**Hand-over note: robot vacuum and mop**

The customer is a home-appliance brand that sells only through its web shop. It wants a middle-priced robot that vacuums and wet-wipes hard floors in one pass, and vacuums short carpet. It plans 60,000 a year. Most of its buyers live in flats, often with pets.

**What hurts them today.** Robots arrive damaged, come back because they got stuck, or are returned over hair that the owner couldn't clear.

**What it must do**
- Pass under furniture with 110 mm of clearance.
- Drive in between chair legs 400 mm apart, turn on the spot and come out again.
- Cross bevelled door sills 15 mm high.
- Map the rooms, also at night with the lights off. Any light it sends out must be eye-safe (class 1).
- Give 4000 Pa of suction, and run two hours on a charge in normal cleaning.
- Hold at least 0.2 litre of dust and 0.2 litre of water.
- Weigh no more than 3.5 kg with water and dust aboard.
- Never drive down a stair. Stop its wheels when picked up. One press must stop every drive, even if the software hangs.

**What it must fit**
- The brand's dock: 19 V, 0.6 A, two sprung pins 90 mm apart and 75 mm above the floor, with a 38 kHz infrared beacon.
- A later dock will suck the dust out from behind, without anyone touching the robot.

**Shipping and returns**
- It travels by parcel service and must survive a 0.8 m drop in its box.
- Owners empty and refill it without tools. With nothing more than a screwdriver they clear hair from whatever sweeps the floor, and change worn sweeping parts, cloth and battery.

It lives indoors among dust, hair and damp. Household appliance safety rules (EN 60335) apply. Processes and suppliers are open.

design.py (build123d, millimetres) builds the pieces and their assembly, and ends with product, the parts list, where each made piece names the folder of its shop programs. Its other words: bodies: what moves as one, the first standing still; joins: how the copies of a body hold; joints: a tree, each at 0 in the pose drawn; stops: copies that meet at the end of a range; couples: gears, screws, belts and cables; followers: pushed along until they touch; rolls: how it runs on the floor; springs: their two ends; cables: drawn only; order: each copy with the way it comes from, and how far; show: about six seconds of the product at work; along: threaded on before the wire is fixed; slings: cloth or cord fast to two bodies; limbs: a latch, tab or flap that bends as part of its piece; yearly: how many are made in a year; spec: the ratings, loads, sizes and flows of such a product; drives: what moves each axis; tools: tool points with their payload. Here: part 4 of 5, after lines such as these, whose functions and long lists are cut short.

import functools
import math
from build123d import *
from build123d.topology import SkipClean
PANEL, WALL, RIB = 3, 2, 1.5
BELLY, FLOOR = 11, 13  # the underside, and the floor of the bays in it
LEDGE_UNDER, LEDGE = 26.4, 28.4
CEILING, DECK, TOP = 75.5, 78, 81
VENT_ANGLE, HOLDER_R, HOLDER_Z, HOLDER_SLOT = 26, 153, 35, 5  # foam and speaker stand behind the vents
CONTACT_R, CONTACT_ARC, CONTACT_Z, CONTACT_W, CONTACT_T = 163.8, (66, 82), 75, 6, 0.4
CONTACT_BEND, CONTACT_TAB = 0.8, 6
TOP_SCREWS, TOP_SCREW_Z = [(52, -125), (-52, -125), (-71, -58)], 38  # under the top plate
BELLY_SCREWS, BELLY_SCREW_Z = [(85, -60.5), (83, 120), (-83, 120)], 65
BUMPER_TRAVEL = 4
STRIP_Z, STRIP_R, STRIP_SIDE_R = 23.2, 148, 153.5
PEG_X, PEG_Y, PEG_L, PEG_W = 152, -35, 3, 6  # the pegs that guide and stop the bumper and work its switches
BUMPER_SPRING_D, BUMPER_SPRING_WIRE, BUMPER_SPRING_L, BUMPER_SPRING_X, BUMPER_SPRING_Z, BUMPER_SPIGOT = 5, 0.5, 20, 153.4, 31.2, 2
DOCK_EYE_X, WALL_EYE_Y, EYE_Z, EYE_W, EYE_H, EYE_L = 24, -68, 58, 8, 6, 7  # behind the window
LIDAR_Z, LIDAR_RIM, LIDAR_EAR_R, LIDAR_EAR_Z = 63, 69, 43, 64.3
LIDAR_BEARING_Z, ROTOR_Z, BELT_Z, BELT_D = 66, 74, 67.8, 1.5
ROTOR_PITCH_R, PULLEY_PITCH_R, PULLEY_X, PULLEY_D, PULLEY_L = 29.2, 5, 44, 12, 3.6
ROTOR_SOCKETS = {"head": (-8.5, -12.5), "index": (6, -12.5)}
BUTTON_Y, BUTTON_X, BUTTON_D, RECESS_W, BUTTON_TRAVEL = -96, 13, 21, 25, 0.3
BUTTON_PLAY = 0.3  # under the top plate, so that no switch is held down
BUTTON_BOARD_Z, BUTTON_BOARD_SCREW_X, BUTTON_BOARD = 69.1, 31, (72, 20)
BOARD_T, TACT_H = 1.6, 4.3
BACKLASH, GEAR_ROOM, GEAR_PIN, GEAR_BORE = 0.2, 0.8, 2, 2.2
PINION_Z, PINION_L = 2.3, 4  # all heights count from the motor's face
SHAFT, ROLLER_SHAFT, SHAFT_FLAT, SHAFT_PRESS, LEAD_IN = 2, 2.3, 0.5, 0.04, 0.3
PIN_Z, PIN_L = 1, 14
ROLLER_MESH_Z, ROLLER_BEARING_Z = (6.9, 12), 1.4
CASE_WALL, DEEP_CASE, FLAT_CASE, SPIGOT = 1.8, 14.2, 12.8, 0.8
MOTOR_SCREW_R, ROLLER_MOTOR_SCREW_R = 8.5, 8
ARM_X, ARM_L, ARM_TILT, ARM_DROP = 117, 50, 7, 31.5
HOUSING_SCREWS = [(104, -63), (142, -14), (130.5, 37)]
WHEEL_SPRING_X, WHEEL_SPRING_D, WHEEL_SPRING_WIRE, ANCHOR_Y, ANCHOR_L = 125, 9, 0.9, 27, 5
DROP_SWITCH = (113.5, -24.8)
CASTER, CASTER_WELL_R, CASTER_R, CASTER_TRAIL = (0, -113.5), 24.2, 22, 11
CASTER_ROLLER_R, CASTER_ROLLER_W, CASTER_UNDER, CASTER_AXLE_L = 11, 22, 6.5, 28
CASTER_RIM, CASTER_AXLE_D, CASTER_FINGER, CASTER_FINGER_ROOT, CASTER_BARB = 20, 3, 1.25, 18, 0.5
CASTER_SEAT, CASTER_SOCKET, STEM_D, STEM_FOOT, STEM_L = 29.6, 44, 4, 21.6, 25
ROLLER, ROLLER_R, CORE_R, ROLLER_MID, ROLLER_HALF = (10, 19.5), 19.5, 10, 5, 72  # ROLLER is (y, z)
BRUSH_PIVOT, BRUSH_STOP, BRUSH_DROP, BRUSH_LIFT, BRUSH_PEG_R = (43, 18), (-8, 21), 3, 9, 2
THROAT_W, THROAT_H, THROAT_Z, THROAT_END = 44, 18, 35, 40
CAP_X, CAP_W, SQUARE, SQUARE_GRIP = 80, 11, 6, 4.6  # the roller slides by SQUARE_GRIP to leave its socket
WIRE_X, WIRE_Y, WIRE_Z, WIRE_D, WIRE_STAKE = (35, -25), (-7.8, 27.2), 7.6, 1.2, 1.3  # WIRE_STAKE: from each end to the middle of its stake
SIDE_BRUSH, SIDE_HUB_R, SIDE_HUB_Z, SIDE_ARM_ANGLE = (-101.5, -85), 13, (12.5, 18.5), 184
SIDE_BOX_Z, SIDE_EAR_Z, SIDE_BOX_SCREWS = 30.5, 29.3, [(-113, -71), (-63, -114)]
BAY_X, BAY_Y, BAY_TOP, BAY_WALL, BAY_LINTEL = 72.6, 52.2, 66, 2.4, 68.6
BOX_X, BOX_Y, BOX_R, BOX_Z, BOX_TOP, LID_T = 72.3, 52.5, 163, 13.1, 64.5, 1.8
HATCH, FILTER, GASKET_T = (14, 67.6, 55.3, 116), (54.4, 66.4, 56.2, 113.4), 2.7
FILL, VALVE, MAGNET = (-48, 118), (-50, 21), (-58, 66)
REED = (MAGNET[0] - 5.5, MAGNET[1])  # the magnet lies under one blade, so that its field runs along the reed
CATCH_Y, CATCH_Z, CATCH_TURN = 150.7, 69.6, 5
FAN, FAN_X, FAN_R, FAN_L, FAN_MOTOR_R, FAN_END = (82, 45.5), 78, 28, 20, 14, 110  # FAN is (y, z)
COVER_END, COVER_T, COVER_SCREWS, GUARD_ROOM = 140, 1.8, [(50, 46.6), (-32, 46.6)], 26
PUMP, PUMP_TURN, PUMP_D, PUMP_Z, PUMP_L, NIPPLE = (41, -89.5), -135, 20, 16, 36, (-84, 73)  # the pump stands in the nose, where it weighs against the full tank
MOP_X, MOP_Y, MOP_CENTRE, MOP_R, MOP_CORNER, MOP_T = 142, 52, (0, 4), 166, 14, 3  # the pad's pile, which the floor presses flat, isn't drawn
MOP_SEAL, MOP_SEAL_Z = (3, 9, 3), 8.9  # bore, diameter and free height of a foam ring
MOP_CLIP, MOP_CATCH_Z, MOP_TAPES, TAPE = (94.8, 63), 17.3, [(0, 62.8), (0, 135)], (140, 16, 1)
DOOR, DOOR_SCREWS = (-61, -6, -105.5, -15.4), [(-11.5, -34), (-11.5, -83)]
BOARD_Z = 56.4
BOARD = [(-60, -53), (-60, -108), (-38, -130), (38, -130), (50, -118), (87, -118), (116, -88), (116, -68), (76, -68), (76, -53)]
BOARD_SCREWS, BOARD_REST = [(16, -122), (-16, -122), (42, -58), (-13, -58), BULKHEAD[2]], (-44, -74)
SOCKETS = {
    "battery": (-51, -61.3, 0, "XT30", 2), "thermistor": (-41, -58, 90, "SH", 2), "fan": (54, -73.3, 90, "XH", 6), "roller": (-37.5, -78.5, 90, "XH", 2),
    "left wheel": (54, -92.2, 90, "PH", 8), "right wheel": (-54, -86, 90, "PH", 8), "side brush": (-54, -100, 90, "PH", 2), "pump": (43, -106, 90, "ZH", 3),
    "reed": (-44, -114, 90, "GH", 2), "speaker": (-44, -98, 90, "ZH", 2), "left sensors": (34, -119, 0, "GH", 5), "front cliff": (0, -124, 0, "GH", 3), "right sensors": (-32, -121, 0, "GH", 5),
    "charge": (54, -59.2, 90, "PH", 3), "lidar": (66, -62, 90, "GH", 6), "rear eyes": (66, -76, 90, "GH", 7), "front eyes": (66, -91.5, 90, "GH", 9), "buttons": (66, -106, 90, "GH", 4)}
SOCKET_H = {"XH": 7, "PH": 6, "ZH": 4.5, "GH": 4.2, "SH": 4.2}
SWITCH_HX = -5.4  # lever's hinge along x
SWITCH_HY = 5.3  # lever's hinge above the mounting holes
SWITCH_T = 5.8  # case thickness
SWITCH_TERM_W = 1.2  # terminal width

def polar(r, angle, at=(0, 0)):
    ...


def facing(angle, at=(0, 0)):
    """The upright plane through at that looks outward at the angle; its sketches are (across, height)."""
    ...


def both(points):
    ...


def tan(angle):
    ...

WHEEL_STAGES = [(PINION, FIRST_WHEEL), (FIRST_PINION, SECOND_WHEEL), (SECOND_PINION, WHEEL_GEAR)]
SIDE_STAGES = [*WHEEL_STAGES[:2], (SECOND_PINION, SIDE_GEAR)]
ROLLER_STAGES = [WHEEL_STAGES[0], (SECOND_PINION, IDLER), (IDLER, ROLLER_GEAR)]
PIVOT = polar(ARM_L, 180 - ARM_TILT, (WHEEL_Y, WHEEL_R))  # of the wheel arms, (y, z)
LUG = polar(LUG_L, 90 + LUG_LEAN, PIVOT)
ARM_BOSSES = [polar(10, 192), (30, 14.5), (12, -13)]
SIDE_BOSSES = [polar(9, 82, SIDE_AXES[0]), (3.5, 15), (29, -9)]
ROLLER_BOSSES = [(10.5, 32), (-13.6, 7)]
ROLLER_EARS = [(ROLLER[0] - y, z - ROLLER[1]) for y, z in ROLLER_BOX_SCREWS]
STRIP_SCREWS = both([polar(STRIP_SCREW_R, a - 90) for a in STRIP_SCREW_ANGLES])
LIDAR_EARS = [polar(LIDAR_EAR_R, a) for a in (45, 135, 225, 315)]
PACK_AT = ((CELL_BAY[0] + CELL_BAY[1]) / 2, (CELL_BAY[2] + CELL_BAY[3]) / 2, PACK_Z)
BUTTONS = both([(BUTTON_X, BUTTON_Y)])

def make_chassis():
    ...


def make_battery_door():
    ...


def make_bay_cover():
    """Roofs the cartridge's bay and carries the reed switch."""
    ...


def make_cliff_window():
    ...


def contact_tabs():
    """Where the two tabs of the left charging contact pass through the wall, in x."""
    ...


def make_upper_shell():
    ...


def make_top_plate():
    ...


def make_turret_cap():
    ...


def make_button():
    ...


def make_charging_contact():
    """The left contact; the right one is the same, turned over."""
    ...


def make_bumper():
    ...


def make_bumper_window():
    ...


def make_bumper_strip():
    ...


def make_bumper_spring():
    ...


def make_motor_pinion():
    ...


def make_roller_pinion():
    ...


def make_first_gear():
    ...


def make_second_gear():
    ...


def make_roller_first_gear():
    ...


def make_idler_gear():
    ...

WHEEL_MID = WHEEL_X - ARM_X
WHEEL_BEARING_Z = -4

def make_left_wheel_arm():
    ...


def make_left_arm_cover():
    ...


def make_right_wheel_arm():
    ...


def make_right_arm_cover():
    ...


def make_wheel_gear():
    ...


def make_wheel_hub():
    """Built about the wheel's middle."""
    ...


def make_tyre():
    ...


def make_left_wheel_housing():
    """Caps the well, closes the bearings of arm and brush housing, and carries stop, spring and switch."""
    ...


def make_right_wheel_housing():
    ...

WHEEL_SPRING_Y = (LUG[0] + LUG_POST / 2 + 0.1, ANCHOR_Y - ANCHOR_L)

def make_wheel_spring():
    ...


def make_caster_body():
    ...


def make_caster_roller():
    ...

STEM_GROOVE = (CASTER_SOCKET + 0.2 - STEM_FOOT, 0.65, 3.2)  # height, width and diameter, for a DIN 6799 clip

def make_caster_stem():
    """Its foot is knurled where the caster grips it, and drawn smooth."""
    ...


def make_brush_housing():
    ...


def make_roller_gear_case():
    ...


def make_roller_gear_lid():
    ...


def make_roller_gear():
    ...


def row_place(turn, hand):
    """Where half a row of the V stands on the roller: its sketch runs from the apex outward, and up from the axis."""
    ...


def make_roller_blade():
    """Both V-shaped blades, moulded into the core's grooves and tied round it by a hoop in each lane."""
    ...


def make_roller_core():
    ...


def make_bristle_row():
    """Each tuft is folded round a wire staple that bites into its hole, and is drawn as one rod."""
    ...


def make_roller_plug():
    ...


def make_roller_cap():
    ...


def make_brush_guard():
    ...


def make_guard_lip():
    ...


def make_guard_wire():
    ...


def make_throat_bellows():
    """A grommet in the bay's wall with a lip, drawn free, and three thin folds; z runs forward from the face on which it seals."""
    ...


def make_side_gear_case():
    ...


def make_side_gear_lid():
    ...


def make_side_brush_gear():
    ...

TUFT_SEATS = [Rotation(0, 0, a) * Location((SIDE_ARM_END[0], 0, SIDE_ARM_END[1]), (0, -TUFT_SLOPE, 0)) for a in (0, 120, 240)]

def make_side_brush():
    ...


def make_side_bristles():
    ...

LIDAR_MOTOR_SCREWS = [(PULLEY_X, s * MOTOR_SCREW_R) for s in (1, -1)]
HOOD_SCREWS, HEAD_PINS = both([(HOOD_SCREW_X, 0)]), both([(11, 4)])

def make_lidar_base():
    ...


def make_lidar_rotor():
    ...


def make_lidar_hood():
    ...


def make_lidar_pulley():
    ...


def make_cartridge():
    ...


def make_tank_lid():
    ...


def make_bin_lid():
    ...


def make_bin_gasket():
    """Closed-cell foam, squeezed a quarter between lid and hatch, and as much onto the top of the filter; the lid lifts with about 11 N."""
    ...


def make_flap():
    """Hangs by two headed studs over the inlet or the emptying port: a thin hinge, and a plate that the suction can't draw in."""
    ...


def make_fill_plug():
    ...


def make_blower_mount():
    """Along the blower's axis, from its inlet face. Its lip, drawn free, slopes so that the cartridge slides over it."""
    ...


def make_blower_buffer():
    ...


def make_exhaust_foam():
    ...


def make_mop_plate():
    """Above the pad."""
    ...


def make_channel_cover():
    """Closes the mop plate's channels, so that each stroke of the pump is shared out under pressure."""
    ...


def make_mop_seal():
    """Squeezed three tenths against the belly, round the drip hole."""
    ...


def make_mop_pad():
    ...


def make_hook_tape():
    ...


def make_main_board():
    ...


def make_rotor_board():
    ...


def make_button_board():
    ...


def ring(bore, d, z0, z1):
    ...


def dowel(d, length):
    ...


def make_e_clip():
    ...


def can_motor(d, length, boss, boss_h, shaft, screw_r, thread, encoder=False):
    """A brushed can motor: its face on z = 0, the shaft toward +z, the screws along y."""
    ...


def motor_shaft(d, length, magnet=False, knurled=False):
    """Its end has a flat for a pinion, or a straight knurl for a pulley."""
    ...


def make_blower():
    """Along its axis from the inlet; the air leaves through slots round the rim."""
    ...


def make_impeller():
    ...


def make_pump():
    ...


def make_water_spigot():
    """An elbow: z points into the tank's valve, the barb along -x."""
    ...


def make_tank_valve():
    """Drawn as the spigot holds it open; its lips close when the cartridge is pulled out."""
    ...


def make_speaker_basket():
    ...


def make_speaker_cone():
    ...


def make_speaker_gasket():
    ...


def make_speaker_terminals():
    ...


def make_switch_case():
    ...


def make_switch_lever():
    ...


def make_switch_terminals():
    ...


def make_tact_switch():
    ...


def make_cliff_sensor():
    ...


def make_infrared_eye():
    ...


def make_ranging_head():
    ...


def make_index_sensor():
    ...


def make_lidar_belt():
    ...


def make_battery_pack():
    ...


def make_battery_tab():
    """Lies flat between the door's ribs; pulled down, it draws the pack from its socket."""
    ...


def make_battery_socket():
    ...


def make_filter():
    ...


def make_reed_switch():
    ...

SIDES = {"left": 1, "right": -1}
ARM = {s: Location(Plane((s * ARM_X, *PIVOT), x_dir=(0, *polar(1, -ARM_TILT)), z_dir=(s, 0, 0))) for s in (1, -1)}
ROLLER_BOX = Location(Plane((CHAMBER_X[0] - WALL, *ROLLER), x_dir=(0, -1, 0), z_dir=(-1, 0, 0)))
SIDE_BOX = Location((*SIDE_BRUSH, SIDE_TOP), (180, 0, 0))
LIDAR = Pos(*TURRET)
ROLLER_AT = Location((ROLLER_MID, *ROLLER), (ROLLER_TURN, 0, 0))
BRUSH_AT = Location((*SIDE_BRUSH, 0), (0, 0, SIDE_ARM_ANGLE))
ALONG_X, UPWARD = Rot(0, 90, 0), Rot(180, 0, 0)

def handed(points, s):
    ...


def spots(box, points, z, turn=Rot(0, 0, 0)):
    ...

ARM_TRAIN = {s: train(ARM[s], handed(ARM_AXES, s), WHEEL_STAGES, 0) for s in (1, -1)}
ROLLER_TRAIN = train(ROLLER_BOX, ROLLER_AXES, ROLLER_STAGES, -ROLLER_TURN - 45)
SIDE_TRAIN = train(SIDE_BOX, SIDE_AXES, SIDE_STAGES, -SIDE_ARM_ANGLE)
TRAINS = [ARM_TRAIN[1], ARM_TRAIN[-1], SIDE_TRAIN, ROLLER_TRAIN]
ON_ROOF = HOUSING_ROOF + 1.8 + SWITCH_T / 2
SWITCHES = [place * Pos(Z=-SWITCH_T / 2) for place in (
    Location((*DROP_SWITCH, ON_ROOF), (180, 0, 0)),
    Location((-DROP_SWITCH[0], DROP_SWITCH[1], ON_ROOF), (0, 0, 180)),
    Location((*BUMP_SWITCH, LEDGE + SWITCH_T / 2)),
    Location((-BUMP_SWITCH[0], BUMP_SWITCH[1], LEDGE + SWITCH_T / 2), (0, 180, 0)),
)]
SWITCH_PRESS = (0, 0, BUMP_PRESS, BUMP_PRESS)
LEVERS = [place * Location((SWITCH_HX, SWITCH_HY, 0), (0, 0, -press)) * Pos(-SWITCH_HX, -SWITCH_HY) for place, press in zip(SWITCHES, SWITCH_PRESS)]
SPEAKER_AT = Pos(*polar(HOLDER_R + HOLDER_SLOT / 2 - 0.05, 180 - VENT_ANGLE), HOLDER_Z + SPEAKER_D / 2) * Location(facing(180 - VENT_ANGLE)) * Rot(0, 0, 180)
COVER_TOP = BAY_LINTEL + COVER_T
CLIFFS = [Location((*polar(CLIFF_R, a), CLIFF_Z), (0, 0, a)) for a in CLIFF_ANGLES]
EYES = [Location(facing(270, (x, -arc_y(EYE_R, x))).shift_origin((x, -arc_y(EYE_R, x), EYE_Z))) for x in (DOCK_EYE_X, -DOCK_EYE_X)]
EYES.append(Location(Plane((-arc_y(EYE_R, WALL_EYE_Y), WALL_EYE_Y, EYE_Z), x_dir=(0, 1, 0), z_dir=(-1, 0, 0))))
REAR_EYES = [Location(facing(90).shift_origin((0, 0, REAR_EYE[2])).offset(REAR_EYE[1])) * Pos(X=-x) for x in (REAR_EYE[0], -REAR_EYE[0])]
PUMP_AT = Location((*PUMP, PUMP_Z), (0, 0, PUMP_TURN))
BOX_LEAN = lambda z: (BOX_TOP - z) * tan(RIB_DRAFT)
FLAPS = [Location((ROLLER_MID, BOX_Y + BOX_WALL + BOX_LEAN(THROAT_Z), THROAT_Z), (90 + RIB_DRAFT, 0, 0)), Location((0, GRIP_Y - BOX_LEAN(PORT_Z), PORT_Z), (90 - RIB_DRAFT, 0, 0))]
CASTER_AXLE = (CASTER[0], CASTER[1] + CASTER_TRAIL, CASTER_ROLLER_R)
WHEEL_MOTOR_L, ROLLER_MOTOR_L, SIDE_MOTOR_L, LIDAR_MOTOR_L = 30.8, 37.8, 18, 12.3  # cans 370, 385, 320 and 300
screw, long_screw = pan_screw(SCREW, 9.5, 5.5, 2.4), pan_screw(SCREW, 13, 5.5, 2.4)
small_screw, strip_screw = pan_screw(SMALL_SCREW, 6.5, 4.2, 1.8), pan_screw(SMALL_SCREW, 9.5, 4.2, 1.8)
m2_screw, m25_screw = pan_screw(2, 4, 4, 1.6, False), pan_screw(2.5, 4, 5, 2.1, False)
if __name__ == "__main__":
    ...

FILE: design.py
    motor_pinion, first_gear, second_gear, wheel_gear = make_motor_pinion(), make_first_gear(), make_second_gear(), make_wheel_gear()
    wheel_motor, wheel_shaft = can_motor(24.4, WHEEL_MOTOR_L, 6, 1.5, 2, MOTOR_SCREW_R, 2, True), motor_shaft(SHAFT, WHEEL_MOTOR_L, magnet=True)
    hub, tyre, wheel_spring, bumper_spring = make_wheel_hub(), make_tyre(), make_wheel_spring(), make_bumper_spring()
    wheel_inner, wheel_outer, gear_pin = ring(8, 10.6, 0, 5), ring(11, 16, 0, 5), dowel(GEAR_PIN, PIN_L)
    bristles, guard_wire, tuft = make_bristle_row(), make_guard_wire(), make_side_bristles()
    switch, lever, terminals = make_switch_case(), make_switch_lever(), make_switch_terminals()
    tact, plunger, button = make_tact_switch(), ring(0, 3.5, 2.4, TACT_H), make_button()
    cliff_window, cliff_sensor, eye, contact, flap, tape = make_cliff_window(), make_cliff_sensor(), make_infrared_eye(), make_charging_contact(), make_flap(), make_hook_tape()
    here = Location()
    assembly = Compound(children=[
        here * make_chassis(),  # Chassis-1
        here * make_upper_shell(),  # Upper shell-1
        here * make_top_plate(),  # Top plate-1
        LIDAR * make_turret_cap(),  # Turret cap-1
        *[Pos(*p) * button for p in BUTTONS],  # Button
        *[Location((0, 0, CONTACT_Z), (0, turn, 0)) * contact for turn in (0, 180)],  # Charging contact
        *[p * screw for p in spots(here, TOP_SCREWS, TOP_SCREW_Z + WALL) + spots(here, BELLY_SCREWS, BELLY_SCREW_Z - WALL, UPWARD)],  # Shell screw
        here * make_bumper(),  # Bumper-1
        here * make_bumper_window(),  # Bumper window-1
        here * make_bumper_strip(),  # Bumper strip-1
        *[p * strip_screw for p in spots(here, STRIP_SCREWS, STRIP_Z + 1.8, UPWARD)],  # Strip screw
        *[Location((s * BUMPER_SPRING_X, PEG_Y + PEG_L, BUMPER_SPRING_Z), (-90, 0, 0)) * bumper_spring for s in (1, -1)],  # Bumper spring
        *[p * switch for p in SWITCHES],  # Microswitch
        *[p * lever for p in LEVERS],  # Microswitch lever
        *[p * terminals for p in SWITCHES],  # Microswitch terminals
        *[p * cliff_window for p in CLIFFS],  # Cliff window
        *[p * cliff_sensor for p in CLIFFS],  # Cliff sensor
        *[p * eye for p in EYES[:2] + REAR_EYES],  # Dock sensor
        EYES[2] * eye,  # Wall sensor-1
        ARM[1] * make_left_wheel_arm(),  # Left wheel arm-1
        ARM[-1] * make_right_wheel_arm(),  # Right wheel arm-1
        ARM[1] * make_left_arm_cover(),  # Left arm cover-1
        ARM[-1] * make_right_arm_cover(),  # Right arm cover-1
        here * make_left_wheel_housing(),  # Left wheel housing-1
        here * make_right_wheel_housing(),  # Right wheel housing-1
        *[p * screw for s in (1, -1) for p in spots(here, [(s * x, y) for x, y in HOUSING_SCREWS], PIVOT[1] + WALL)],  # Housing screw
        *[t[0] * wheel_motor for t in TRAINS[:2]],  # Wheel motor
        *[t[1] * wheel_shaft for t in TRAINS[:2]],  # Wheel motor rotor
        *[t[1] * Pos(Z=PINION_Z) * motor_pinion for t in TRAINS[:3]],  # Motor pinion
        *[t[2] * first_gear for t in TRAINS[:3]],  # First gear
        *[t[3] * second_gear for t in TRAINS[:3]],  # Second gear
        *[t[4] * wheel_gear for t in TRAINS[:2]],  # Wheel gear
        *[g * Pos(Z=PIN_Z) * gear_pin for t in TRAINS[:3] for g in t[2:4]],  # Gear pin
        *[t[0] * Pos(0, s * MOTOR_SCREW_R, WALL) * m2_screw for t in TRAINS[:3] for s in (1, -1)],  # Motor screw
        *[p * small_screw for box, bosses in ((ARM[1], ARM_BOSSES), (ARM[-1], handed(ARM_BOSSES, -1)), (SIDE_BOX, SIDE_BOSSES)) for p in spots(box, bosses, DEEP_CASE + WALL)],  # Case screw
        *[t[4] * Pos(Z=WHEEL_BEARING_Z) * wheel_inner for t in TRAINS[:2]],  # Wheel bearing inner ring
        *[t[4] * Pos(Z=WHEEL_BEARING_Z) * wheel_outer for t in TRAINS[:2]],  # Wheel bearing outer ring
        *[t[4] * Pos(Z=WHEEL_MID) * hub for t in TRAINS[:2]],  # Wheel hub
        *[t[4] * Pos(Z=WHEEL_MID) * tyre for t in TRAINS[:2]],  # Tyre
        *[t[4] * Pos(Z=WHEEL_MID - 3) * UPWARD * screw for t in TRAINS[:2]],  # Hub screw
        *[Location((s * WHEEL_SPRING_X, WHEEL_SPRING_Y[0], LUG[1]), (-90, 0, 0)) * wheel_spring for s in (1, -1)],  # Wheel spring
        Pos(*CASTER) * make_caster_body(),  # Caster body-1
        Pos(*CASTER_AXLE) * ALONG_X * make_caster_roller(),  # Caster roller-1
        Pos(*CASTER_AXLE) * ALONG_X * Pos(Z=-CASTER_AXLE_L / 2) * dowel(CASTER_AXLE_D, CASTER_AXLE_L),  # Caster axle-1
        Pos(*CASTER, STEM_FOOT) * make_caster_stem(),  # Caster stem-1
        Pos(*CASTER, STEM_FOOT + STEM_GROOVE[0] + 0.02) * make_e_clip(),  # Caster clip-1
        here * make_brush_housing(),  # Brush housing-1
        here * make_brush_guard(),  # Brush guard-1
        here * make_guard_lip(),  # Guard lip-1
        *[Location((x, WIRE_Y[0], WIRE_Z), (-90, 0, 0)) * guard_wire for x in WIRE_X],  # Guard wire
        Location((ROLLER_MID, BOX_Y + 0.25, THROAT_Z), (90, 0, 0)) * make_throat_bellows(),  # Throat bellows-1
        ROLLER_BOX * make_roller_gear_case(),  # Roller gear case-1
        ROLLER_BOX * make_roller_gear_lid(),  # Roller gear lid-1
        *[p * small_screw for p in spots(ROLLER_BOX, ROLLER_BOSSES, FLAT_CASE + WALL) + spots(ROLLER_BOX, ROLLER_EARS, WALL)],  # Roller case screw
        ROLLER_TRAIN[0] * can_motor(27.7, ROLLER_MOTOR_L, 10, 2, 2.3, ROLLER_MOTOR_SCREW_R, 2.5),  # Roller motor-1
        ROLLER_TRAIN[1] * motor_shaft(ROLLER_SHAFT, ROLLER_MOTOR_L),  # Roller motor rotor-1
        *[ROLLER_TRAIN[0] * Pos(0, s * ROLLER_MOTOR_SCREW_R, WALL) * m25_screw for s in (1, -1)],  # Roller motor screw
        ROLLER_TRAIN[1] * Pos(Z=PINION_Z) * make_roller_pinion(),  # Roller pinion-1
        ROLLER_TRAIN[2] * make_roller_first_gear(),  # Roller first gear-1
        ROLLER_TRAIN[3] * make_idler_gear(),  # Idler gear-1
        ROLLER_BOX * Pos(Z=ROLLER_BEARING_Z) * ring(12, 14.9, 0, 5),  # Roller bearing inner ring-1
        ROLLER_BOX * Pos(Z=ROLLER_BEARING_Z) * ring(15.3, 21, 0, 5),  # Roller bearing outer ring-1
        ROLLER_BOX * Pos(Z=FLAT_CASE) * ring(4, 5.6, 0, 4),  # Lid bearing inner ring-1
        ROLLER_BOX * Pos(Z=FLAT_CASE) * ring(5.9, 9, 0, 4),  # Lid bearing outer ring-1
        ROLLER_TRAIN[4] * make_roller_gear(),  # Roller gear-1
        *[g * Pos(Z=PIN_Z) * gear_pin for g in ROLLER_TRAIN[2:4]],  # Roller gear pin
        ROLLER_AT * make_roller_core(),  # Roller core-1
        ROLLER_AT * make_roller_blade(),  # Roller blade-1
        *[ROLLER_AT * row_place(turn, hand) * bristles for turn in (90, 270) for hand in (1, -1)],  # Bristle row
        ROLLER_AT * ALONG_X * Pos(Z=ROLLER_HALF + 0.5) * make_roller_plug(),  # Roller plug-1
        Pos(CAP_X - 10, *ROLLER) * ALONG_X * dowel(3, 16),  # Roller pin-1
        Pos(CAP_X, *ROLLER) * ALONG_X * make_roller_cap(),  # Roller cap-1
        Pos(CAP_X, *ROLLER) * ALONG_X * ring(3.04, 6, 0, 4),  # Roller bush-1
        SIDE_BOX * make_side_gear_case(),  # Side gear case-1
        SIDE_BOX * make_side_gear_lid(),  # Side gear lid-1
        *[p * screw for p in spots(here, SIDE_BOX_SCREWS, SIDE_BOX_Z + WALL - SPIGOT)],  # Side gearbox screw
        SIDE_TRAIN[0] * can_motor(24.4, SIDE_MOTOR_L, 6, 1.5, 2, MOTOR_SCREW_R, 2),  # Side brush motor-1
        SIDE_TRAIN[1] * motor_shaft(SHAFT, SIDE_MOTOR_L),  # Side brush motor rotor-1
        SIDE_TRAIN[4] * make_side_brush_gear(),  # Side brush gear-1
        BRUSH_AT * make_side_brush(),  # Side brush-1
        *[BRUSH_AT * seat * tuft for seat in TUFT_SEATS],  # Side brush bristles
        Pos(*SIDE_BRUSH, SIDE_HUB_Z[0] + 1.9) * UPWARD * small_screw,  # Side brush screw-1
        LIDAR * make_lidar_base(),  # Lidar base-1
        LIDAR * make_lidar_rotor(),  # Lidar rotor-1
        LIDAR * make_lidar_hood(),  # Lidar hood-1
        LIDAR * Pos(Z=ROTOR_Z + WALL) * make_rotor_board(),  # Rotor board-1
        LIDAR * make_ranging_head(),  # Ranging head-1
        LIDAR * make_index_sensor(),  # Lidar index encoder-1
        LIDAR * Pos(Z=LIDAR_BEARING_Z) * ring(20, 23.8, 0, 7),  # Lidar bearing inner ring-1
        LIDAR * Pos(Z=LIDAR_BEARING_Z) * ring(24.3, 32, 0, 7),  # Lidar bearing outer ring-1
        LIDAR * Pos(Z=LIDAR_BEARING_Z + 3.6) * ring(6, 16, 0, 3),  # Fixed coil-1
        LIDAR * Pos(Z=ROTOR_Z - 0.8) * ring(6, 16, 0, 0.8),  # Turning coil-1
        LIDAR * Pos(PULLEY_X, 0, LIDAR_Z) * can_motor(24.4, LIDAR_MOTOR_L, 6, 1.2, 2, MOTOR_SCREW_R, 2),  # Lidar motor-1
        LIDAR * Pos(PULLEY_X, 0, LIDAR_Z) * motor_shaft(SHAFT, LIDAR_MOTOR_L, knurled=True),  # Lidar motor rotor-1
        LIDAR * Pos(PULLEY_X, 0, BELT_Z) * make_lidar_pulley(),  # Lidar pulley-1
        LIDAR * Pos(Z=BELT_Z) * make_lidar_belt(),  # Lidar belt-1
        *[p * m2_screw for p in spots(LIDAR, LIDAR_MOTOR_SCREWS, LIDAR_Z + WALL)],  # Motor screw
        *[p * small_screw for p in spots(LIDAR, HOOD_SCREWS, ROTOR_Z, UPWARD)],  # Hood screw
        *[p * long_screw for p in spots(LIDAR, LIDAR_EARS, LIDAR_EAR_Z, UPWARD)],  # Lidar screw
        Pos(FAN_X, *FAN) * ALONG_X * make_blower(),  # Blower-1
        Pos(FAN_X, *FAN) * ALONG_X * make_impeller(),  # Blower impeller-1
        Pos(FAN_X, *FAN) * ALONG_X * make_blower_mount(),  # Blower mount-1
        Pos(FAN_END, *FAN) * ALONG_X * make_blower_buffer(),  # Blower buffer-1
        Pos(*polar(HOLDER_R, VENT_ANGLE), HOLDER_Z) * Location(facing(VENT_ANGLE)) * make_exhaust_foam(),  # Exhaust foam-1
        SPEAKER_AT * make_speaker_basket(),  # Speaker basket-1
        SPEAKER_AT * make_speaker_cone(),  # Speaker cone-1
        SPEAKER_AT * make_speaker_gasket(),  # Speaker gasket-1
        SPEAKER_AT * make_speaker_terminals(),  # Speaker terminals-1
        PUMP_AT * make_pump(),  # Water pump-1
        Location((VALVE[0], BAY_Y, VALVE[1]), (-90, 0, 0)) * make_water_spigot(),  # Water spigot-1
        here * make_cartridge(),  # Cartridge-1
        here * make_tank_lid(),  # Tank lid-1

        here * make_bin_lid(),  # Bin lid-1
        Pos(Z=BOX_TOP + LID_T - GASKET_T) * make_bin_gasket(),  # Bin gasket-1
        here * make_filter(),  # Filter-1
        *[p * flap for p in FLAPS],  # Flap
        Pos(*FILL, BOX_TOP + LID_T) * make_fill_plug(),  # Fill plug-1
        Location((VALVE[0], BOX_Y + BOX_LEAN(VALVE[1]), VALVE[1]), (-90, 0, 0)) * make_tank_valve(),  # Tank valve-1
        Pos(*MAGNET, BOX_TOP + LID_T - 3) * ring(0, 6, 0, 3),  # Bin magnet-1
        here * make_bay_cover(),  # Bay cover-1
        *[p * screw for p in spots(here, COVER_SCREWS, BAY_TOP + WALL)],  # Cover screw
        Pos(*REED, COVER_TOP) * make_reed_switch(),  # Bin reed switch-1
        here * make_mop_plate(),  # Mop plate-1
        here * make_channel_cover(),  # Channel cover-1
        Pos(*NIPPLE, MOP_SEAL_Z) * make_mop_seal(),  # Mop seal-1
        *[Pos(*p, MOP_T) * tape for p in MOP_TAPES],  # Hook and loop tape
        here * make_mop_pad(),  # Mop pad-1
        Pos(*PACK_AT) * make_battery_pack(),  # Battery-1
        Pos(*PACK_AT) * make_battery_tab(),  # Battery tab-1
        here * make_battery_socket(),  # Battery socket-1
        here * make_battery_door(),  # Battery door-1
        *[p * screw for p in spots(here, DOOR_SCREWS, FLOOR + 0.8, UPWARD)],  # Door screw
        Pos(Z=BOARD_Z) * make_main_board(),  # Main board-1
        *[p * screw for p in spots(here, BOARD_SCREWS, BOARD_Z + BOARD_T)],  # Board screw
        Pos(0, BUTTON_Y, BUTTON_BOARD_Z) * make_button_board(),  # Button board-1
        *[p * small_screw for p in spots(here, both([(BUTTON_BOARD_SCREW_X, BUTTON_Y)]), BUTTON_BOARD_Z, UPWARD)],  # Button board screw
        *[p * tact for p in spots(here, BUTTONS, BUTTON_BOARD_Z + BOARD_T)],  # Tact switch
        *[p * plunger for p in spots(here, BUTTONS, BUTTON_BOARD_Z + BOARD_T)],  # Tact switch plunger
    ])


# ---------------------------------------------------------------- the product
def copies(name, *numbers):
    return [f"{name}-{k}" for k in numbers]


def world(place, point=(0, 0, 0)):
    return [round(v, 3) for v in (place * Pos(*point)).position]


def way_of(place, way=(0, 0, 1)):
    return [round(b - a, 3) for a, b in zip(world(place), world(place, way))]


def hinge(name, on, place, moves=None, **more):
    return {"name": name, "type": "hinge", "on": on, "moves": moves or name, "at": world(place), "axis": way_of(place), **more}


def put(names, way=None, travel=30, **more):
    return {"put": names if isinstance(names, list) else [names], **({"from": list(way), "travel": travel} if way else {}), **more}


def made(material, finish, *names, **more):
    return {name: {"folder": name.lower().replace(" ", "_"), "material": material, "finish": finish, **more} for name in names}


def bought(what, finish, material, grams, **more):
    return {"bought": what, "finish": finish, "material": material, "grams": grams, **more}


def motor(name, what, grams, shaft, r=MOTOR_SCREW_R, d=2, pitch=0.4):
    threads = [{"male": False, "d": d, "pitch": pitch, "from": [0, s * r, 0], "to": [0, s * r, -3]} for s in (1, -1)]
    return {name: bought(what, "zinc steel", "steel", grams - shaft, threads=threads), name + " rotor": bought(what, "steel", "steel", shaft)}


def geared(bodies, gears, stages):
    """Each gear of a train follows the next, back from the output."""
    return [{"follows": bodies[k], "drive": bodies[k + 1], "ratio": -driven[1] / driver[1], "between": gears[k:k + 2]} for k, (driver, driven) in enumerate(stages)][::-1]


UP, DOWN, LEFT, RIGHT, AHEAD, BEHIND = (0, 0, 1), (0, 0, -1), (1, 0, 0), (-1, 0, 0), (0, -1, 0), (0, 1, 0)
GREY, DARK, BLACK, WHITE = "#58585a plastic", "#48484a plastic", "#232324 plastic", "white plastic"
BLOWER = "brushless DC motor with radial blower 56 mm and driver, 14.4 V 45 W, 32000 rpm, 4000 Pa"  # the 48 mm wheel's rim runs at 80 m/s: 7800 Pa without losses
SPEAKER = "small loudspeaker 28 x 5, 8 ohm, 0.5 W"
BATTERY = "lithium-ion battery pack 14.4 V 3.2 Ah, four 18650 cells, with protection, thermistor and fabric pull tab"
MICROSWITCH, TACT = "subminiature microswitch with lever, 13 x 6, 3 A, PCB", "tact switch 6 x 6 x 4.3, 1.6 N"
PIECES = {
    **made("ABS", GREY, "Upper shell", "Turret cap", "Button", "Bumper", "Bumper strip"),
    **made("ABS", DARK, "Top plate"),
    **made("ABS", BLACK, "Bay cover", "Battery door", "Left wheel housing", "Right wheel housing", "Wheel hub", "Brush housing", "Roller core", "Roller plug", "Mop plate", "Channel cover"),
    **made("ABS", BLACK, "Brush guard", set=True),
    **made("PC-ABS", BLACK, "Chassis", "Left wheel arm", "Right wheel arm", "Left arm cover", "Right arm cover", "Roller gear case", "Roller gear lid", "Side gear case", "Side gear lid", "Lidar base", "Lidar rotor"),
    **made("PC-ABS", "#c3cf7a plastic", "Lidar hood"),
    **made("PC", "#08080a plastic", "Bumper window"),  # passes infrared
    **made("PC", "clear", "Cliff window"),
    **made("ABS", "clear", "Cartridge", "Tank lid", "Bin lid"),
    **made("acetal (POM)", WHITE, "First gear", "Roller first gear", "Wheel gear", "Side brush gear", "Roller gear", "Lidar pulley"),
    **made("PA6", WHITE, "Motor pinion", "Roller pinion", "Second gear", "Idler gear"),
    **made("acetal (POM)", BLACK, "Caster body", "Roller cap"),
    **made("PA6", BLACK, "Caster roller"),
    **made("TPE", "#2c2c2d rubber", "Tyre", "Roller blade"),
    **made("TPU", "#2c2c2d rubber", "Guard lip"),
    **made("TPU", BLACK, "Side brush"),
    **made("silicone", "grey rubber", "Throat bellows", "Flap", "Fill plug", "Blower mount", "Blower buffer"),
    **made("foam", "dark grey foam", "Exhaust foam", "Bin gasket", "Mop seal"),
    **made("fabric", "#4f8fae fabric", "Mop pad"),  # microfibre with a looped back
    **made("brass C260", "nickel", "Charging contact"),
    **made("stainless steel 304", "stainless steel", "Caster stem", "Guard wire"),
    **made("spring steel", "steel", "Wheel spring", "Bumper spring"),
    **made("FR4", "green", "Main board", "Button board", "Rotor board"),
    **{name: {"bought": "TAPPING 2.9x9.5"} for name in ("Shell screw", "Housing screw", "Hub screw", "Side gearbox screw", "Board screw", "Cover screw")},
    **{name: {"bought": "TAPPING 2.2x6.5"} for name in ("Case screw", "Roller case screw", "Hood screw", "Button board screw")},
    "Door screw": {"bought": "TAPPING 2.9x9.5", "finish": "blackened steel"},
    "Side brush screw": {"bought": "TAPPING 2.2x6.5", "finish": "blackened steel"},
    "Strip screw": {"bought": "TAPPING 2.2x9.5", "finish": "blackened steel"},
    "Lidar screw": {"bought": "TAPPING 2.9x13"},
    "Motor screw": {"bought": "ISO7045 M2x4"},  # both kinds of motor screw are ordered with a nylon locking patch
    "Roller motor screw": {"bought": "ISO7045 M2.5x4"},
    "Gear pin": {"bought": "ISO2338 2x14"},
    "Roller gear pin": {"bought": "ISO2338 2x14"},
    "Roller pin": bought("knurled pin 3 x 16, knurl 6 long", "stainless steel", "stainless steel", 0.9),  # drawn smooth
    "Caster axle": {"bought": "ISO2338 3x28", "finish": "stainless steel"},
    "Caster clip": {"bought": "DIN6799 3.2"},
    "Bin magnet": {"bought": "MAGNET 6x3"},
    **{f"{name} bearing {which} ring": {"bought": f"BEARING {size}"} for name, size in (("Wheel", 688), ("Lidar", 6804), ("Roller", 6801), ("Lid", 684)) for which in ("inner", "outer")},
    **motor("Wheel motor", "brushed DC motor 370, 12 V, 6000 rpm, with Hall encoder and suppression capacitors", 60, 2),
    **motor("Roller motor", "brushed DC motor 385, 12 V, 9500 rpm, with suppression capacitors", 76, 1.5, ROLLER_MOTOR_SCREW_R, 2.5, 0.45),
    **motor("Side brush motor", "brushed DC motor 320, 12 V, 8500 rpm, with suppression capacitors", 30, 0.6),
    **motor("Lidar motor", "brushed DC motor 300, 5 V, 4200 rpm, with suppression capacitors", 22, 0.5),
    "Blower": bought(BLOWER, BLACK, "PC", 105),
    "Blower impeller": bought(BLOWER, WHITE, "PC", 25),
    "Water pump": bought("diaphragm water pump 20 mm with check valves, 5 V 2 W", WHITE, "ABS", 30),
    "Tank valve": bought("silicone cross-slit valve with grommet for an 8 mm hole", "grey rubber", "silicone", 0.3),
    "Water spigot": bought("hose elbow with spigot, 3 mm", WHITE, "ABS", 0.5),
    "Battery": bought(BATTERY, "blue plastic", "lithium-ion cells", 210),
    "Battery tab": bought(BATTERY, "black fabric", "fabric", 0.3),
    "Battery socket": bought("battery blade connector, 3 poles, 15 A, snap-in", "black plastic", "pbt", 1.5),
    "Speaker basket": bought(SPEAKER, "zinc steel", "zinc steel", 5.2),
    "Speaker cone": bought(SPEAKER, "black", "paper or polyester film", 0.16, flexible=True),
    "Speaker gasket": bought(SPEAKER, "grey", "grey board", 0.08),
    "Speaker terminals": bought(SPEAKER, "green", "epoxy board with solder pads", 0.03),
    "Microswitch": bought(MICROSWITCH, "black plastic", "pbt", 0.45),
    "Microswitch terminals": bought(MICROSWITCH, "silver-plated", "brass", 0.066),
    "Microswitch lever": bought(MICROSWITCH, "stainless steel", "stainless steel 301", 0.1),
    "Tact switch": bought(TACT, "black plastic", "pbt", 0.2),
    "Tact switch plunger": bought(TACT, "black plastic", "pbt", 0.05),
    "Cliff sensor": bought("infrared reflective cliff sensor module, 3.3 V", "black plastic", "FR4", 1.5),
    "Dock sensor": bought("infrared receiver module 38 kHz, 3.3 V", "black plastic", "epoxy", 0.8),
    "Wall sensor": bought("infrared distance sensor module, 3.3 V", "black plastic", "epoxy", 0.8),
    "Bin reed switch": bought("reed switch 14 x 3, normally open", "black plastic", "glass", 0.3),
    "Ranging head": bought("laser triangulation ranging module, class 1, 5 V 0.5 W", "black plastic", "PC", 18),
    "Lidar index encoder": bought("slotted photo-interrupter, 2.6 mm gap", "black plastic", "PC", 0.3),
    "Fixed coil": bought("inductive power coil 16 mm with driver and optical data receiver, 5 V", "copper", "copper", 3),
    "Turning coil": bought("inductive power coil 16 mm, flat", "copper", "copper", 1),
    "Lidar belt": bought("round drive belt 1.5 mm, endless, 200 long", "black rubber", "polyurethane", 0.4, flexible=True),
    "Roller bush": bought("sintered bronze bush 3 x 6 x 4", "bronze", "sintered bronze", 0.6),
    "Bristle row": bought("nylon bristle tufts 2 x 12 with wire staples, 20 to a row", "#3a3a3b plastic", "PA6", 1),
    "Side brush bristles": bought("nylon bristle tuft 45 long", "black plastic", "PA6", 0.3),
    "Filter": bought("pleated air filter 57 x 49 x 12, washable, with mesh prefilter", "white", "polyester", 12),
    "Hook and loop tape": bought("hook and loop tape 16 x 140, hook side self-adhesive", "black fabric", "fabric", 1),
}

BODIES, JOINTS, JOINS, COUPLES, STOPS, SPRINGS, FOLLOWERS, DRIVES, GROUPS = {"body": []}, [], [], [], [], [], [], [], []


def gearbox(name, on, places, stages, gears, rotor, case, pins):
    """Bodies, joints and couples of a train, from its motor to the output that gives it its name."""
    names = [f"{name} motor", f"{name} first gear", f"{name} second gear", name]
    BODIES.update({names[0]: [rotor, gears[0]], names[1]: [gears[1]], names[2]: [gears[2]]})
    JOINTS.extend(hinge(n, on, p) for n, p in zip(names, places[1:]))
    COUPLES.extend(geared(names, gears, stages))
    JOINS.extend([[gears[0], rotor, "press"], *([pin, case, "press"] for pin in pins)])


def gearbox_steps(out, pins, can, motor_screws, gears):
    back = [-v for v in out]
    return [put(pins, out), put(can, back, 50), put(motor_screws, out), *(put(gear, out, 40) for gear in gears)]


for k, (side, s) in enumerate(SIDES.items(), 1):
    arm, cover, housing = (f"{side.title()} {piece}-1" for piece in ("wheel arm", "arm cover", "wheel housing"))
    pins, screws, lid_screws = copies("Gear pin", 2 * k - 1, 2 * k), copies("Motor screw", 2 * k - 1, 2 * k), copies("Case screw", 3 * k - 2, 3 * k - 1, 3 * k)
    gears = [f"{gear}-{k}" for gear in ("Motor pinion", "First gear", "Second gear", "Wheel gear")]
    can, rotor, inner, outer = (f"Wheel {piece}-{k}" for piece in ("motor", "motor rotor", "bearing inner ring", "bearing outer ring"))
    BODIES[f"{side} arm"] = [arm, cover, can, outer, *pins, *screws, *lid_screws]
    BODIES[f"{side} wheel"] = [gears[3], inner, f"Wheel hub-{k}", f"Tyre-{k}", f"Hub screw-{k}"]
    JOINTS.append({"name": f"{side} arm", "type": "hinge", "on": "body", "moves": f"{side} arm", "at": [s * ARM_X, *PIVOT], "axis": RIGHT, "range": [0, ARM_DROP], "lifted": True})
    gearbox(f"{side} wheel", f"{side} arm", ARM_TRAIN[s], WHEEL_STAGES, gears, rotor, arm, pins)
    for joint in JOINTS[-4:]:
        joint["axis"] = LEFT  # forward is positive on both sides
    JOINS += [[outer, arm, "press"], [inner, gears[3], "press"], [f"Tyre-{k}", f"Wheel hub-{k}", "overmould"], [f"Microswitch-{k}", housing, "press"]]
    STOPS += [{"joint": f"{side} arm", "at": at, "between": [arm, housing]} for at in (0, ARM_DROP)]
    SPRINGS.append({"copy": f"Wheel spring-{k}", "from": [f"{side} arm", [s * WHEEL_SPRING_X, WHEEL_SPRING_Y[0], LUG[1]]], "to": ["body", [s * WHEEL_SPRING_X, WHEEL_SPRING_Y[1], LUG[1]]]})
    SPRINGS.append({"copy": f"Bumper spring-{k}", "from": ["bumper", [s * BUMPER_SPRING_X, PEG_Y + PEG_L, BUMPER_SPRING_Z]], "to": ["body", [s * BUMPER_SPRING_X, PEG_Y + PEG_L + BUMPER_SPRING_L, BUMPER_SPRING_Z]]})
    DRIVES.append({"joint": f"{side} wheel", "by": [can, rotor], "rated": 0.13, "peak": 0.5, "speed": 505})
    out = (s, 0, 0)
    GROUPS.append({"group": f"{side} wheel", "steps": [put(f"Wheel hub-{k}"), put(f"Tyre-{k}", in_place="poured")]})  # injected round the hub
    GROUPS.append({"group": f"{side} wheel module", "steps": [put(arm), put([inner, outer], out), *gearbox_steps(out, pins, [can, rotor], screws, gears), put(cover, out), put(lid_screws, out), put(f"@{side} wheel", (-s, 0, 0)), put(f"Hub screw-{k}", (-s, 0, 0))]})

SIDE_GEARS = ["Motor pinion-3", "First gear-3", "Second gear-3", "Side brush gear-1"]
ROLLER_GEARS = ["Roller pinion-1", "Roller first gear-1", "Idler gear-1", "Roller gear-1"]
ROLLER_BEARING, LID_BEARING = ([f"{name} bearing {which} ring-1" for which in ("inner", "outer")] for name in ("Roller", "Lid"))
BRISTLES, TUFTS, WIRES = copies("Bristle row", 1, 2, 3, 4), copies("Side brush bristles", 1, 2, 3), copies("Guard wire", 1, 2)
BODIES.update({
    "caster": ["Caster body-1", "Caster axle-1", "Caster stem-1", "Caster clip-1"],
    "caster roller": ["Caster roller-1"],
    "brush housing": ["Brush housing-1", "Brush guard-1", "Guard lip-1", *WIRES, "Roller gear case-1", "Roller gear lid-1", *copies("Roller case screw", 1, 2, 3, 4), "Roller motor-1", *copies("Roller motor screw", 1, 2), *copies("Roller gear pin", 1, 2), ROLLER_BEARING[1], LID_BEARING[1], "Roller cap-1", "Roller bush-1"],
    "roller": ["Roller gear-1", ROLLER_BEARING[0], LID_BEARING[0], "Roller core-1", "Roller blade-1", *BRISTLES, "Roller plug-1", "Roller pin-1"],
    "side brush": ["Side brush gear-1", "Side brush-1", *TUFTS, "Side brush screw-1"],
    "lidar": ["Lidar rotor-1", "Lidar hood-1", "Rotor board-1", "Ranging head-1", "Lidar index encoder-1", "Lidar bearing outer ring-1", "Turning coil-1", *copies("Hood screw", 1, 2)],
    "lidar motor": ["Lidar motor rotor-1", "Lidar pulley-1"],
    "fan": ["Blower impeller-1"],
    "bumper": ["Bumper-1", "Bumper window-1", "Bumper strip-1", *copies("Strip screw", 1, 2, 3, 4, 5, 6)],
    "cartridge": ["Cartridge-1", "Tank lid-1", "Bin lid-1", "Bin gasket-1", "Filter-1", "Flap-1", "Flap-2", "Fill plug-1", "Tank valve-1", "Bin magnet-1"],
})
JOINTS += [
    hinge("caster", "body", Pos(*CASTER, CASTER_SEAT)),
    hinge("caster roller", "caster", Pos(*CASTER_AXLE) * ALONG_X),
    {"name": "brush housing", "type": "hinge", "on": "body", "moves": "brush housing", "at": [0, *BRUSH_PIVOT], "axis": RIGHT, "range": [-BRUSH_DROP, BRUSH_LIFT], "holds_by": "load", "lifted": True},  # floats: its 2 N press the tips about 1 mm into the floor, sills and rugs lift it by the guard's ramp, and it hangs on its stops only over a hollow or off the floor
    hinge("lidar", "body", LIDAR * Pos(Z=BELT_Z)),
    hinge("lidar motor", "body", LIDAR * Pos(PULLEY_X, 0, BELT_Z)),
    hinge("fan", "body", Pos(FAN_X, *FAN) * ALONG_X),
    {"name": "bumper", "type": "slide", "on": "body", "moves": "bumper", "at": [0, PEG_Y, LEDGE], "axis": BEHIND, "range": [0, BUMPER_TRAVEL]},  # struck off centre or from the side, it also swings about the far peg and shifts 2 mm sideways, and only the near peg goes back
    {"name": "cartridge", "type": "slide", "on": "body", "moves": "cartridge", "at": [0, BOX_Y, BOX_Z], "axis": BEHIND, "range": [0, 115], "comes_out": True, "after": {"catch": CATCH_TURN}},
]
gearbox("roller", "brush housing", ROLLER_TRAIN, ROLLER_STAGES, ROLLER_GEARS, "Roller motor rotor-1", "Roller gear case-1", copies("Roller gear pin", 1, 2))
gearbox("side brush", "body", SIDE_TRAIN, SIDE_STAGES, SIDE_GEARS, "Side brush motor rotor-1", "Side gear case-1", copies("Gear pin", 5, 6))
for k, (name, presser) in enumerate((("left drop switch", "Left wheel arm-1"), ("right drop switch", "Right wheel arm-1"), ("left bump switch", "Bumper strip-1"), ("right bump switch", "Bumper strip-1")), 1):
    BODIES[name] = [f"Microswitch lever-{k}"]
    JOINTS.append(hinge(name, "body", SWITCHES[k - 1] * Pos(SWITCH_HX, SWITCH_HY, SWITCH_T / 2) * UPWARD, range=[-SWITCH_PRESS[k - 1], 10.5 - SWITCH_PRESS[k - 1]]))
    FOLLOWERS.append({"joint": name, "between": [f"Microswitch lever-{k}", presser], "toward": -1})
for k, name in enumerate(("dock button", "start button"), 1):
    BODIES[name] = [f"Button-{k}", f"Tact switch plunger-{k}"]  # the button only rests on the plunger, and takes up its play alone
    JOINTS.append({"name": name, "type": "slide", "on": "body", "moves": name, "at": [*BUTTONS[k - 1], TOP], "axis": DOWN, "range": [-BUTTON_PLAY, BUTTON_TRAVEL], "holds_by": [f"Tact switch plunger-{k}", f"Tact switch-{k}"]})
    STOPS += [{"joint": name, "at": -BUTTON_PLAY, "between": [f"Button-{k}", "Top plate-1"]}, {"joint": name, "at": BUTTON_TRAVEL, "between": [f"Tact switch plunger-{k}", f"Tact switch-{k}"]}]
COUPLES.append({"follows": "lidar motor", "drive": "lidar", "between": ["Lidar pulley-1", "Lidar rotor-1"], "belt": "Lidar belt-1"})
STOPS += [
    {"joint": "brush housing", "at": -BRUSH_DROP, "between": ["Brush housing-1", "Chassis-1"]},
    {"joint": "brush housing", "at": BRUSH_LIFT, "between": ["Brush housing-1", "Left wheel housing-1"]},
    *({"joint": "bumper", "at": at, "between": ["Bumper strip-1", "Chassis-1"]} for at in (0, BUMPER_TRAVEL)),
    {"joint": "cartridge", "at": 0, "between": ["Cartridge-1", "Throat bellows-1"]},
]
DRIVES += [
    {"joint": "roller", "by": ["Roller motor-1", "Roller motor rotor-1"], "rated": 0.05, "peak": 0.2, "speed": 7400},
    {"joint": "side brush", "by": ["Side brush motor-1", "Side brush motor rotor-1"], "rated": 0.03, "peak": 0.1, "speed": 1620},
    {"joint": "lidar", "by": ["Lidar motor-1", "Lidar motor rotor-1"], "rated": 0.003, "peak": 0.012, "speed": 1980},
    {"joint": "fan", "by": ["Blower-1", "Blower impeller-1"], "rated": 0.01, "peak": 0.017, "speed": 192000},
]
JOINS += [
    ["Top plate-1", "Upper shell-1", "snap"], ["Mop plate-1", "Chassis-1", "snap"], ["Brush guard-1", "Brush housing-1", "snap"], ["Battery socket-1", "Chassis-1", "snap"],
    ["Bumper window-1", "Bumper-1", "glue"],
    ["Tank lid-1", "Cartridge-1", "weld"],  # by ultrasound, on rim and divider; the energy director isn't drawn
    *([piece, "Chassis-1", "press"] for piece in (*copies("Cliff window", 1, 2, 3), *copies("Microswitch", 3, 4), "Exhaust foam-1")),  # pushed in, and shut in by the upper shell
    ["Throat bellows-1", "Chassis-1", "snap"],
    *([f"Cliff sensor-{k}", f"Cliff window-{k}", "press"] for k in (1, 2, 3)),
    *([piece, "Upper shell-1", "press"] for piece in copies("Charging contact", 1, 2)),  # their tabs are twisted behind the wall, and drawn straight
    *([piece, "Upper shell-1", "glue"] for piece in (*copies("Dock sensor", 1, 2, 3, 4), "Wall sensor-1")),
    *([piece, "Chassis-1", "glue"] for piece in ("Speaker gasket-1", "Water pump-1", "Water spigot-1")),
    ["Bin magnet-1", "Tank lid-1", "glue"], ["Bin reed switch-1", "Bay cover-1", "glue"], ["Guard lip-1", "Brush guard-1", "glue"],
    *([piece, "Blower-1", "press"] for piece in ("Blower mount-1", "Blower buffer-1")),
    ["Caster axle-1", "Caster body-1", "snap"], ["Caster stem-1", "Caster body-1", "press"],
    ["Caster clip-1", "Caster stem-1", "snap"],
    *([piece, "Brush guard-1", "stake"] for piece in WIRES),
    ["Roller blade-1", "Roller core-1", "overmould"], ["Roller plug-1", "Roller core-1", "glue"],
    *([piece, "Roller core-1", "press"] for piece in BRISTLES),
    *([ring, seat, "press"] for bearing, case in ((ROLLER_BEARING, "Roller gear case-1"), (LID_BEARING, "Roller gear lid-1")) for ring, seat in zip(bearing, ("Roller gear-1", case))),
    ["Roller pin-1", "Roller plug-1", "press"], ["Roller bush-1", "Roller cap-1", "press"],
    *(["Side brush-1", piece, "overmould"] for piece in TUFTS),
    *([piece, "Lidar base-1", "glue"] for piece in ("Lidar bearing inner ring-1", "Fixed coil-1")),
    *([piece, "Lidar rotor-1", "glue"] for piece in ("Lidar bearing outer ring-1", "Lidar index encoder-1", "Turning coil-1", "Ranging head-1")),
    ["Lidar pulley-1", "Lidar motor rotor-1", "press"],  # on a knurl, which is drawn smooth
    *([piece, "Cartridge-1", "snap"] for piece in ("Flap-1", "Flap-2", "Tank valve-1")),
    ["Fill plug-1", "Tank lid-1", "snap"], ["Bin gasket-1", "Tank lid-1", "press"],
    ["Bin gasket-1", "Bin lid-1", "glue"], ["Mop seal-1", "Channel cover-1", "glue"],
    ["Channel cover-1", "Mop plate-1", "weld"],  # by ultrasound, along the channels
    *([f"Hook and loop tape-{k}", *other] for k in (1, 2) for other in (("Mop plate-1", "glue"), ("Mop pad-1", "sew"))),
    *([f"Tact switch-{k}", "Button board-1", "solder"] for k in (1, 2)),
]

ORDER = [
    put("Chassis-1"),
    put(copies("Cliff window", 1, 2, 3), UP), put(copies("Cliff sensor", 1, 2, 3), UP),
    put("Water spigot-1", AHEAD, 14), put("Battery socket-1", DOWN, 60),
    {"group": "caster roller", "steps": [put("Caster roller-1"), put("Caster axle-1", LEFT, 40)]},
    {"group": "caster", "steps": [put("Caster body-1"), put("@caster roller", DOWN), put("Caster stem-1", UP)]},
    put("@caster", DOWN, 50), put("Caster clip-1", RIGHT, 8),
    {"group": "roller", "steps": [
        put("Roller core-1"), put("Roller blade-1", in_place="poured"),  # injected round the core
        *(put(piece, way_of(ROLLER_AT * row_place(turn, 1), (0, 1, 0))) for piece, turn in zip(BRISTLES, (90, 90, 270, 270))),
        put("Roller plug-1", LEFT), put("Roller pin-1", LEFT), put("Roller bush-1", LEFT), put("Roller cap-1", LEFT)]},
    {"group": "roller gear lid", "steps": [put("Roller gear lid-1"), put(LID_BEARING, LEFT)]},
    {"group": "roller gearbox", "steps": [
        put("Roller gear case-1"), put(ROLLER_BEARING, RIGHT),
        *gearbox_steps(RIGHT, copies("Roller gear pin", 1, 2), ["Roller motor-1", "Roller motor rotor-1"], copies("Roller motor screw", 1, 2), ROLLER_GEARS),
        put("@roller gear lid", RIGHT), put(copies("Roller case screw", 1, 2), RIGHT)]},
    {"group": "brush module", "steps": [put("Brush housing-1"), put("@roller gearbox", RIGHT, 80), put(copies("Roller case screw", 3, 4), RIGHT)]},
    put("@brush module", UP, 80), put("Throat bellows-1", BEHIND, 20),
    *GROUPS,
    put("@left wheel module", UP, 80), put("@right wheel module", UP, 80),
    put(["Left wheel housing-1", "Right wheel housing-1"], UP, 60), put(copies("Housing screw", 1, 2, 3, 4, 5, 6), UP),
    put(copies("Wheel spring", 1, 2), UP),
    *(put([f"Microswitch-{k}", f"Microswitch lever-{k}", f"Microswitch terminals-{k}"], UP) for k in (1, 2, 3, 4)),
    {"group": "side gearbox", "steps": [
        put("Side gear case-1"),
        *gearbox_steps(DOWN, copies("Gear pin", 5, 6), ["Side brush motor-1", "Side brush motor rotor-1"], copies("Motor screw", 5, 6), SIDE_GEARS),
        put("Side gear lid-1", DOWN), put(copies("Case screw", 7, 8, 9), DOWN)]},
    put("@side gearbox", UP, 60), put(copies("Side gearbox screw", 1, 2), UP, 50),
    {"group": "blower", "steps": [put(["Blower-1", "Blower impeller-1"]), put("Blower mount-1", RIGHT), put("Blower buffer-1", LEFT)]},
    put("@blower", UP, 70), put(["Water pump-1", "Exhaust foam-1"], UP, 50),
    put([f"Speaker {piece}-1" for piece in ("basket", "cone", "gasket", "terminals")], UP),
    put("Bay cover-1", UP), put(copies("Cover screw", 1, 2), UP), put("Bin reed switch-1", UP),
    put("Main board-1", UP), put(copies("Board screw", 1, 2, 3, 4, 5), UP),
    {"group": "lidar head", "steps": [
        put("Lidar rotor-1"), put("Turning coil-1", DOWN), put("Lidar index encoder-1", DOWN), put("Rotor board-1", UP), put("Ranging head-1", UP), put("Lidar hood-1", UP), put(copies("Hood screw", 1, 2), DOWN)]},
    {"group": "lidar", "steps": [
        put("Lidar base-1"), put("Fixed coil-1", UP), put(["Lidar bearing inner ring-1", "Lidar bearing outer ring-1"], UP),
        put(["Lidar motor-1", "Lidar motor rotor-1"], DOWN), put(copies("Motor screw", 7, 8), UP), put("Lidar pulley-1", UP), put("@lidar head", UP), put("Lidar belt-1", in_place="wound")]},  # the endless belt is stretched over both wheels
    {"group": "button board", "steps": [put("Button board-1"), *(put([f"Tact switch-{k}", f"Tact switch plunger-{k}"], UP) for k in (1, 2))]},
    {"group": "shell", "steps": [
        put("Upper shell-1"), put(copies("Charging contact", 1, 2), BEHIND),
        put(copies("Dock sensor", 1, 2), path=[[0, 8, 0], [0, 0, -50]]), put(copies("Dock sensor", 3, 4), path=[[0, -2.6, 0], [0, 0, -60]]), put("Wall sensor-1", path=[[9, 0, 0], [0, 0, -50]]),
        put("Turret cap-1", DOWN, 80), put("@lidar", DOWN, 80), put(copies("Lidar screw", 1, 2, 3, 4), DOWN, 60),
        put("@button board", DOWN, 60), put(copies("Button board screw", 1, 2), DOWN, 60)]},
    put("@shell", UP, 70), put(copies("Shell screw", 1, 2, 3), UP, 60), put(copies("Shell screw", 4, 5, 6), DOWN, 70),  # then the shell's five leads are plugged in through its hatch
    put("Bumper strip-1", path=[[0, 1.8, 0], [0, 0, -30]]), put(copies("Bumper spring", 1, 2), UP, 60),
    {"group": "bumper", "steps": [put("Bumper-1"), put("Bumper window-1", AHEAD, 170)]},
    put("@bumper", UP, 70), put(copies("Strip screw", 1, 2, 3, 4, 5, 6), DOWN),
    put(copies("Button", 1, 2), UP), put("Top plate-1", UP, 40),
    put("@roller", path=[[SQUARE_GRIP + 0.2, 0, 0], [0, 0, -45]]),
    {"group": "guard", "steps": [put("Brush guard-1"), put(WIRES, UP), put("Guard lip-1", DOWN)]},
    put("@guard", turn={"at": [0, *BRUSH_PIVOT], "axis": LEFT, "angle": 5}, path=[[0, *polar(4.8, 185)], [0, 0, -30]]),
    put(["Battery-1", "Battery tab-1"], DOWN, 60),
    put("Battery door-1", turn={"at": [DOOR[0], 0, BELLY], "axis": BEHIND, "angle": 20}, path=[[4.5, 0, -1.6], [0, 0, -30]]), put(copies("Door screw", 1, 2), DOWN),
    {"group": "side brush", "steps": [put(TUFTS), put("Side brush-1", in_place="poured")]},  # injected round the tufts
    put("@side brush", DOWN), put("Side brush screw-1", DOWN),
    {"group": "bin lid", "steps": [put("Bin lid-1"), put("Bin gasket-1", DOWN)]},
    {"group": "cartridge", "steps": [
        put("Cartridge-1"), put("Tank valve-1", BEHIND, 8), put(copies("Flap", 1, 2), BEHIND, 6), put("Tank lid-1", UP), put(["Bin magnet-1", "Fill plug-1"], UP), put("Filter-1", UP, 60), put("@bin lid", UP)]},
    put("@cartridge", BEHIND, 120),
    {"group": "mop", "steps": [put("Mop plate-1"), put("Channel cover-1", UP), put("Mop seal-1", UP), put(copies("Hook and loop tape", 1, 2), DOWN), put("Mop pad-1", DOWN)]},
    put("@mop", DOWN),
]


def lead(d, finish, *corners, starts_on="body"):
    """A cable through the corners, each rounded to three and a quarter diameters."""
    corners = [Vector(c) for c in corners]
    ways = [(b - a).normalized() for a, b in zip(corners, corners[1:])]
    marks = [(corners[0], ways[0])]
    for corner, before, after in zip(corners[1:], ways, ways[1:]):
        reach = 3.25 * d * tan(before.get_angle(after) / 2)
        marks += [(corner - before * reach, before), (corner + after * reach, after)]
    marks.append((corners[-1], ways[-1]))
    marks = [m for m, following in zip(marks, marks[1:]) if (following[0] - m[0]).length > 0.3] + marks[-1:]
    return {"d": d, "finish": finish, "through": [[starts_on if k == 0 else "body", [round(v, 2) for v in at], [round(v, 3) for v in way]] for k, (at, way) in enumerate(marks)]}


def pair(d, finish, *corners, starts_on="body"):
    """Two cores side by side along the corners; the second is black."""
    marks = lead(1.4 * d, finish, *corners, starts_on=starts_on)["through"]
    ways = [Vector(way) for _, _, way in marks]
    level = next(way for way in ways if abs(way.Z) < 0.9)
    sides = [level.cross(Vector(UP)).normalized()]
    for before, after in zip(ways, ways[1:]):
        sides.append((sides[-1] - (before + after) * (sides[-1].dot(after) / (1 + before.dot(after)))).normalized())
    return [{"d": d, "finish": colour, "through": [[body, [round(v, 2) for v in Vector(at) + side * s * 0.54 * d], way] for (body, at, way), side in zip(marks, sides)]} for colour, s in ((finish, 1), (SLEEVE, -1))]


def plug(socket, over, along=0):
    """The last two corners of a lead that comes down from the height over into an upright socket."""
    x, y, angle, family, _ = SOCKETS[socket]
    at = polar(along, angle, (x, y))
    return (*at, over), (*at, BOARD_Z + BOARD_T + SOCKET_H[family])


def flat_plug(socket, along):
    """The last two corners of a lead that runs into the flat socket at the board's rear edge."""
    x, y, z = SOCKETS[socket][0] + along, BOARD[0][1] - 1, BOARD_Z + BOARD_T + 2.6
    return (x, y + 9, z), (x, y, z)


def on_rotor(*points):
    """A lead that turns with the lidar, through points and their ways."""
    return {"d": 0.8, "finish": RED, "through": [["lidar", world(LIDAR, at), way] for at, way in points]}


def rotor_plug(socket):
    return (*ROTOR_SOCKETS[socket], ROTOR_Z + WALL + BOARD_T + SOCKET_H["SH"]), DOWN


def leaving(place, point, way, length):
    """The first two corners of a lead that leaves a unit."""
    return world(place, point), world(place, Vector(point) + Vector(way) * length)


RED, BLUE, YELLOW, SLEEVE, HOSE = "red plastic", "blue plastic", "yellow plastic", "black plastic", "white silicone"
HIGH, MID, LOW = 73, 71.9, 68.5  # the heights at which the harness runs under the deck
TAB = (contact_tabs()[1], polar(CONTACT_R - CONTACT_BEND, CONTACT_ARC[1])[1] - CONTACT_TAB)
BARBS = [leaving(PUMP_AT, (x, -17, PUMP_L - 6), AHEAD, 16) for x in (4.5, -4.5)]
HOSE_Y, HOSE_Z = 40.5, 56  # the hoses pass behind and above the brush housing
ENCODER, EYE_BACK, CLIFF_TOP = (0, -8.5, -WHEEL_MOTOR_L - 6), (0, 0, 3 - EYE_L), (0, 0, 10)
DROP_TAGS = [(s * DROP_SWITCH[0], DROP_SWITCH[1] + 3.5, ON_ROOF + SWITCH_TERM_W / 2) for s in (1, -1)]
